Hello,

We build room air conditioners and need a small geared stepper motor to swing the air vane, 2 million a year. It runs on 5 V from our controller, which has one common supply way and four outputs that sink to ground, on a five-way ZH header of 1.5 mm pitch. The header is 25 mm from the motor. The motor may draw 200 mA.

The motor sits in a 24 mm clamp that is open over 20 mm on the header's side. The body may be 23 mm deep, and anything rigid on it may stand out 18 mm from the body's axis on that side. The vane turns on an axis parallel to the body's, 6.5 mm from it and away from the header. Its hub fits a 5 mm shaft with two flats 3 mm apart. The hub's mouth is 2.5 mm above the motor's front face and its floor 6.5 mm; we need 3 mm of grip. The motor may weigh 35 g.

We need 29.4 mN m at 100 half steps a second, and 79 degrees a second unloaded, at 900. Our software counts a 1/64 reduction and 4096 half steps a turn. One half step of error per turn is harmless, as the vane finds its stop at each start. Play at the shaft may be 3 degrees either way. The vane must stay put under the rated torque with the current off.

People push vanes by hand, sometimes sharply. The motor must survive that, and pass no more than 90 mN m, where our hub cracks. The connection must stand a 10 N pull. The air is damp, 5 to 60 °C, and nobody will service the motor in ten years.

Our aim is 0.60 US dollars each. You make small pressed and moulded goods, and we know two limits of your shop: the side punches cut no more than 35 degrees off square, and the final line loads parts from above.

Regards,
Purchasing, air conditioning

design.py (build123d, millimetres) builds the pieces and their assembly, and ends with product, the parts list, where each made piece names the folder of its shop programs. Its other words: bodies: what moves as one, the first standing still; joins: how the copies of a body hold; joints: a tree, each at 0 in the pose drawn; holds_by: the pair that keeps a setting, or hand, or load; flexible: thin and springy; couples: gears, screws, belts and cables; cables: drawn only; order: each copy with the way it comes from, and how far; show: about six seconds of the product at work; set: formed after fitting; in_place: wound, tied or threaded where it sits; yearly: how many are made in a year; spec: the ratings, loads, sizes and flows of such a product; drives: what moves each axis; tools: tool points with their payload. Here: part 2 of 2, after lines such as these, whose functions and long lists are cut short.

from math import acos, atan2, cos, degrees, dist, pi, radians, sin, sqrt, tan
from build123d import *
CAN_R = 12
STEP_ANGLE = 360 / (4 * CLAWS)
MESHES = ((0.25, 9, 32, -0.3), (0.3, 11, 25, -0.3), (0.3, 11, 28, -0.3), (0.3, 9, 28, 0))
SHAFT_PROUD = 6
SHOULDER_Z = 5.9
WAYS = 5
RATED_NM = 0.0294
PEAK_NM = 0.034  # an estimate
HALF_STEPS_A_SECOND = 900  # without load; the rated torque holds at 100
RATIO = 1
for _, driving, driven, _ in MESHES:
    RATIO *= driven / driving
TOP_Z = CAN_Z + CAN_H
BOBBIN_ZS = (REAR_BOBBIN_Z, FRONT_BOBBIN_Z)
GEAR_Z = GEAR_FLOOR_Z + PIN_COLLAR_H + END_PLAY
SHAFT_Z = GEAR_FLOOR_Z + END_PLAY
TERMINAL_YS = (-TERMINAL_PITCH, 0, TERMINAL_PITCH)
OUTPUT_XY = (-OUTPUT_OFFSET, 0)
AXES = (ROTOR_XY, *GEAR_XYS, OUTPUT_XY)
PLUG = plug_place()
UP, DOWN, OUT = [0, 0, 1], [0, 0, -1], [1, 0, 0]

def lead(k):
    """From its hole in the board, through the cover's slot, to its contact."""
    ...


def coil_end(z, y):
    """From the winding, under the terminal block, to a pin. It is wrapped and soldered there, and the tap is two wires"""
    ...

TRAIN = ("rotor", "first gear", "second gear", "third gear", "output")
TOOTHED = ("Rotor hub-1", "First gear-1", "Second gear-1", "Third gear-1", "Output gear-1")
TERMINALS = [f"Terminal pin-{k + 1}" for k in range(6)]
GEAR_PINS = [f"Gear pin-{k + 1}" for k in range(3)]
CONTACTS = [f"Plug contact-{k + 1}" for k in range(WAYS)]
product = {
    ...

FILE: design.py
    "joints": [
        *[{"name": name, "type": "hinge", "on": "stator", "moves": name, "at": [*xy, GEAR_Z], "axis": UP} for name, xy in zip(TRAIN, AXES)],
        {"name": "clutch", "type": "hinge", "on": "output", "moves": "shaft", "at": [*OUTPUT_XY, SHAFT_Z + SHOULDER_Z], "axis": UP, "holds_by": ["Clutch spring-1", "Output gear-1"]},
    ],
    "couples": [{"follows": TRAIN[k], "drive": TRAIN[k + 1], "ratio": -MESHES[k][2] / MESHES[k][1], "between": [TOOTHED[k], TOOTHED[k + 1]]} for k in (3, 2, 1, 0)],
    "drives": [{"joint": "output", "by": ["Winding-1", "Rotor magnet-1"], "rated": RATED_NM, "peak": PEAK_NM, "speed": round(HALF_STEPS_A_SECOND * STEP_ANGLE / 2 / RATIO)}],
    "tools": [{"on": "Output shaft-1", "at": [*OUTPUT_XY, TOP_Z + SHAFT_PROUD], "payload_kg": 0.3}],  # the rated torque lifts it on an arm of 10 mm
    # One rail: 5 V from the host on the red lead, to both centre taps; 83 mA a phase, 167 mA with two on.
    # Black and brown are the rear winding's ends, blue and yellow the front one's. The host's Darlington array
    # sinks them in the order of the plug (black, yellow, brown, blue), carries the flyback diodes and cuts the supply to stop.
    # The leads are 28 AWG and the contacts bear 1 A. The motor has no brake, encoder or sensor.
    "cables": [*[lead(k) for k in range(WAYS)], *[coil_end(z, y) for z in BOBBIN_ZS for y in TERMINAL_YS]],
    "order": [
        {"put": ["Can-1"]},
        {"put": ["Rotor pin-1"], "from": UP, "travel": 22},
        {"group": "front coil", "steps": [
            {"put": ["Bobbin-2"]},
            {"put": TERMINALS[3:], "from": OUT, "travel": 5},
            {"put": ["Winding-2"], "in_place": "wound"},
            {"put": ["Coil tape-2"], "in_place": "wound"},
        ]},
        {"group": "coil pack", "steps": [
            {"put": ["Bobbin-1"]},
            {"put": TERMINALS[:3], "from": OUT, "travel": 5},
            {"put": ["Winding-1"], "in_place": "wound"},
            {"put": ["Coil tape-1"], "in_place": "wound"},
            {"put": ["Middle pole plate-1"], "from": UP, "travel": 6},
            {"put": ["Middle pole plate-2"], "from": UP, "travel": 9},
            {"put": ["@front coil"], "from": UP, "travel": 15},
            # The leads are first threaded through the cover by their bare ends and soldered to the board
            {"put": ["Board-1"], "from": OUT, "travel": 10},
            {"put": ["Lead cover-1"], "from": OUT, "travel": 20},
        ]},
        {"put": ["@coil pack"], "from": UP, "travel": 22},
        {"put": ["Front pole plate-1"], "from": UP, "travel": 45},
        {"put": ["Thrust washer-1"], "from": UP, "travel": 60},
        {"group": "rotor", "steps": [{"put": ["Rotor magnet-1"]}, {"put": ["Rotor hub-1"], "from": UP, "travel": 10}]},  # moulded in place
        {"put": ["@rotor"], "from": UP, "travel": 64},
        {"group": "gear carrier", "steps": [{"put": ["Gear plate-1"]}, {"put": GEAR_PINS, "from": UP, "travel": 3}]},
        {"put": ["@gear carrier"], "from": UP, "travel": 80},
        {"put": ["Third gear-1"], "from": UP, "travel": 90},
        {"put": ["Second gear-1"], "from": UP, "travel": 92},
        {"put": ["First gear-1"], "from": UP, "travel": 94},
        {"group": "output", "steps": [
            {"put": ["Output shaft-1"]},
            {"put": ["Output gear-1"], "from": DOWN, "travel": 9},
            {"put": ["Clutch spring-1"], "from": DOWN, "travel": 15},  # staked until the gear slips at the clutch's torque
        ]},
        {"put": ["@output"], "from": UP, "travel": 104},
        {"put": ["Front plate-1"], "from": UP, "travel": 115},
        {"put": ["Label-1"], "from": DOWN, "travel": 5},
        {"group": "plug", "steps": [{"put": ["Plug housing-1"]}, {"put": CONTACTS, "from": list(-Plane(PLUG).x_dir), "travel": 6}]},
        {"put": ["@plug"], "from": UP, "travel": 10},  # it hangs on the leads, to which its contacts are crimped
    ],
    "show": [{"move": {"output": 225}, "seconds": 3, "steady": True}, {"move": {"output": 0}, "seconds": 3, "steady": True}],
    "spec": {
        "size": [None, 2 * CAN_R, TOP_Z + SHAFT_PROUD],
        "grams": 31,
        "volts": 5,
        "watts": 0.83,
        "loads": [{"joint": "output", "newton_metres": RATED_NM}],
    },
}
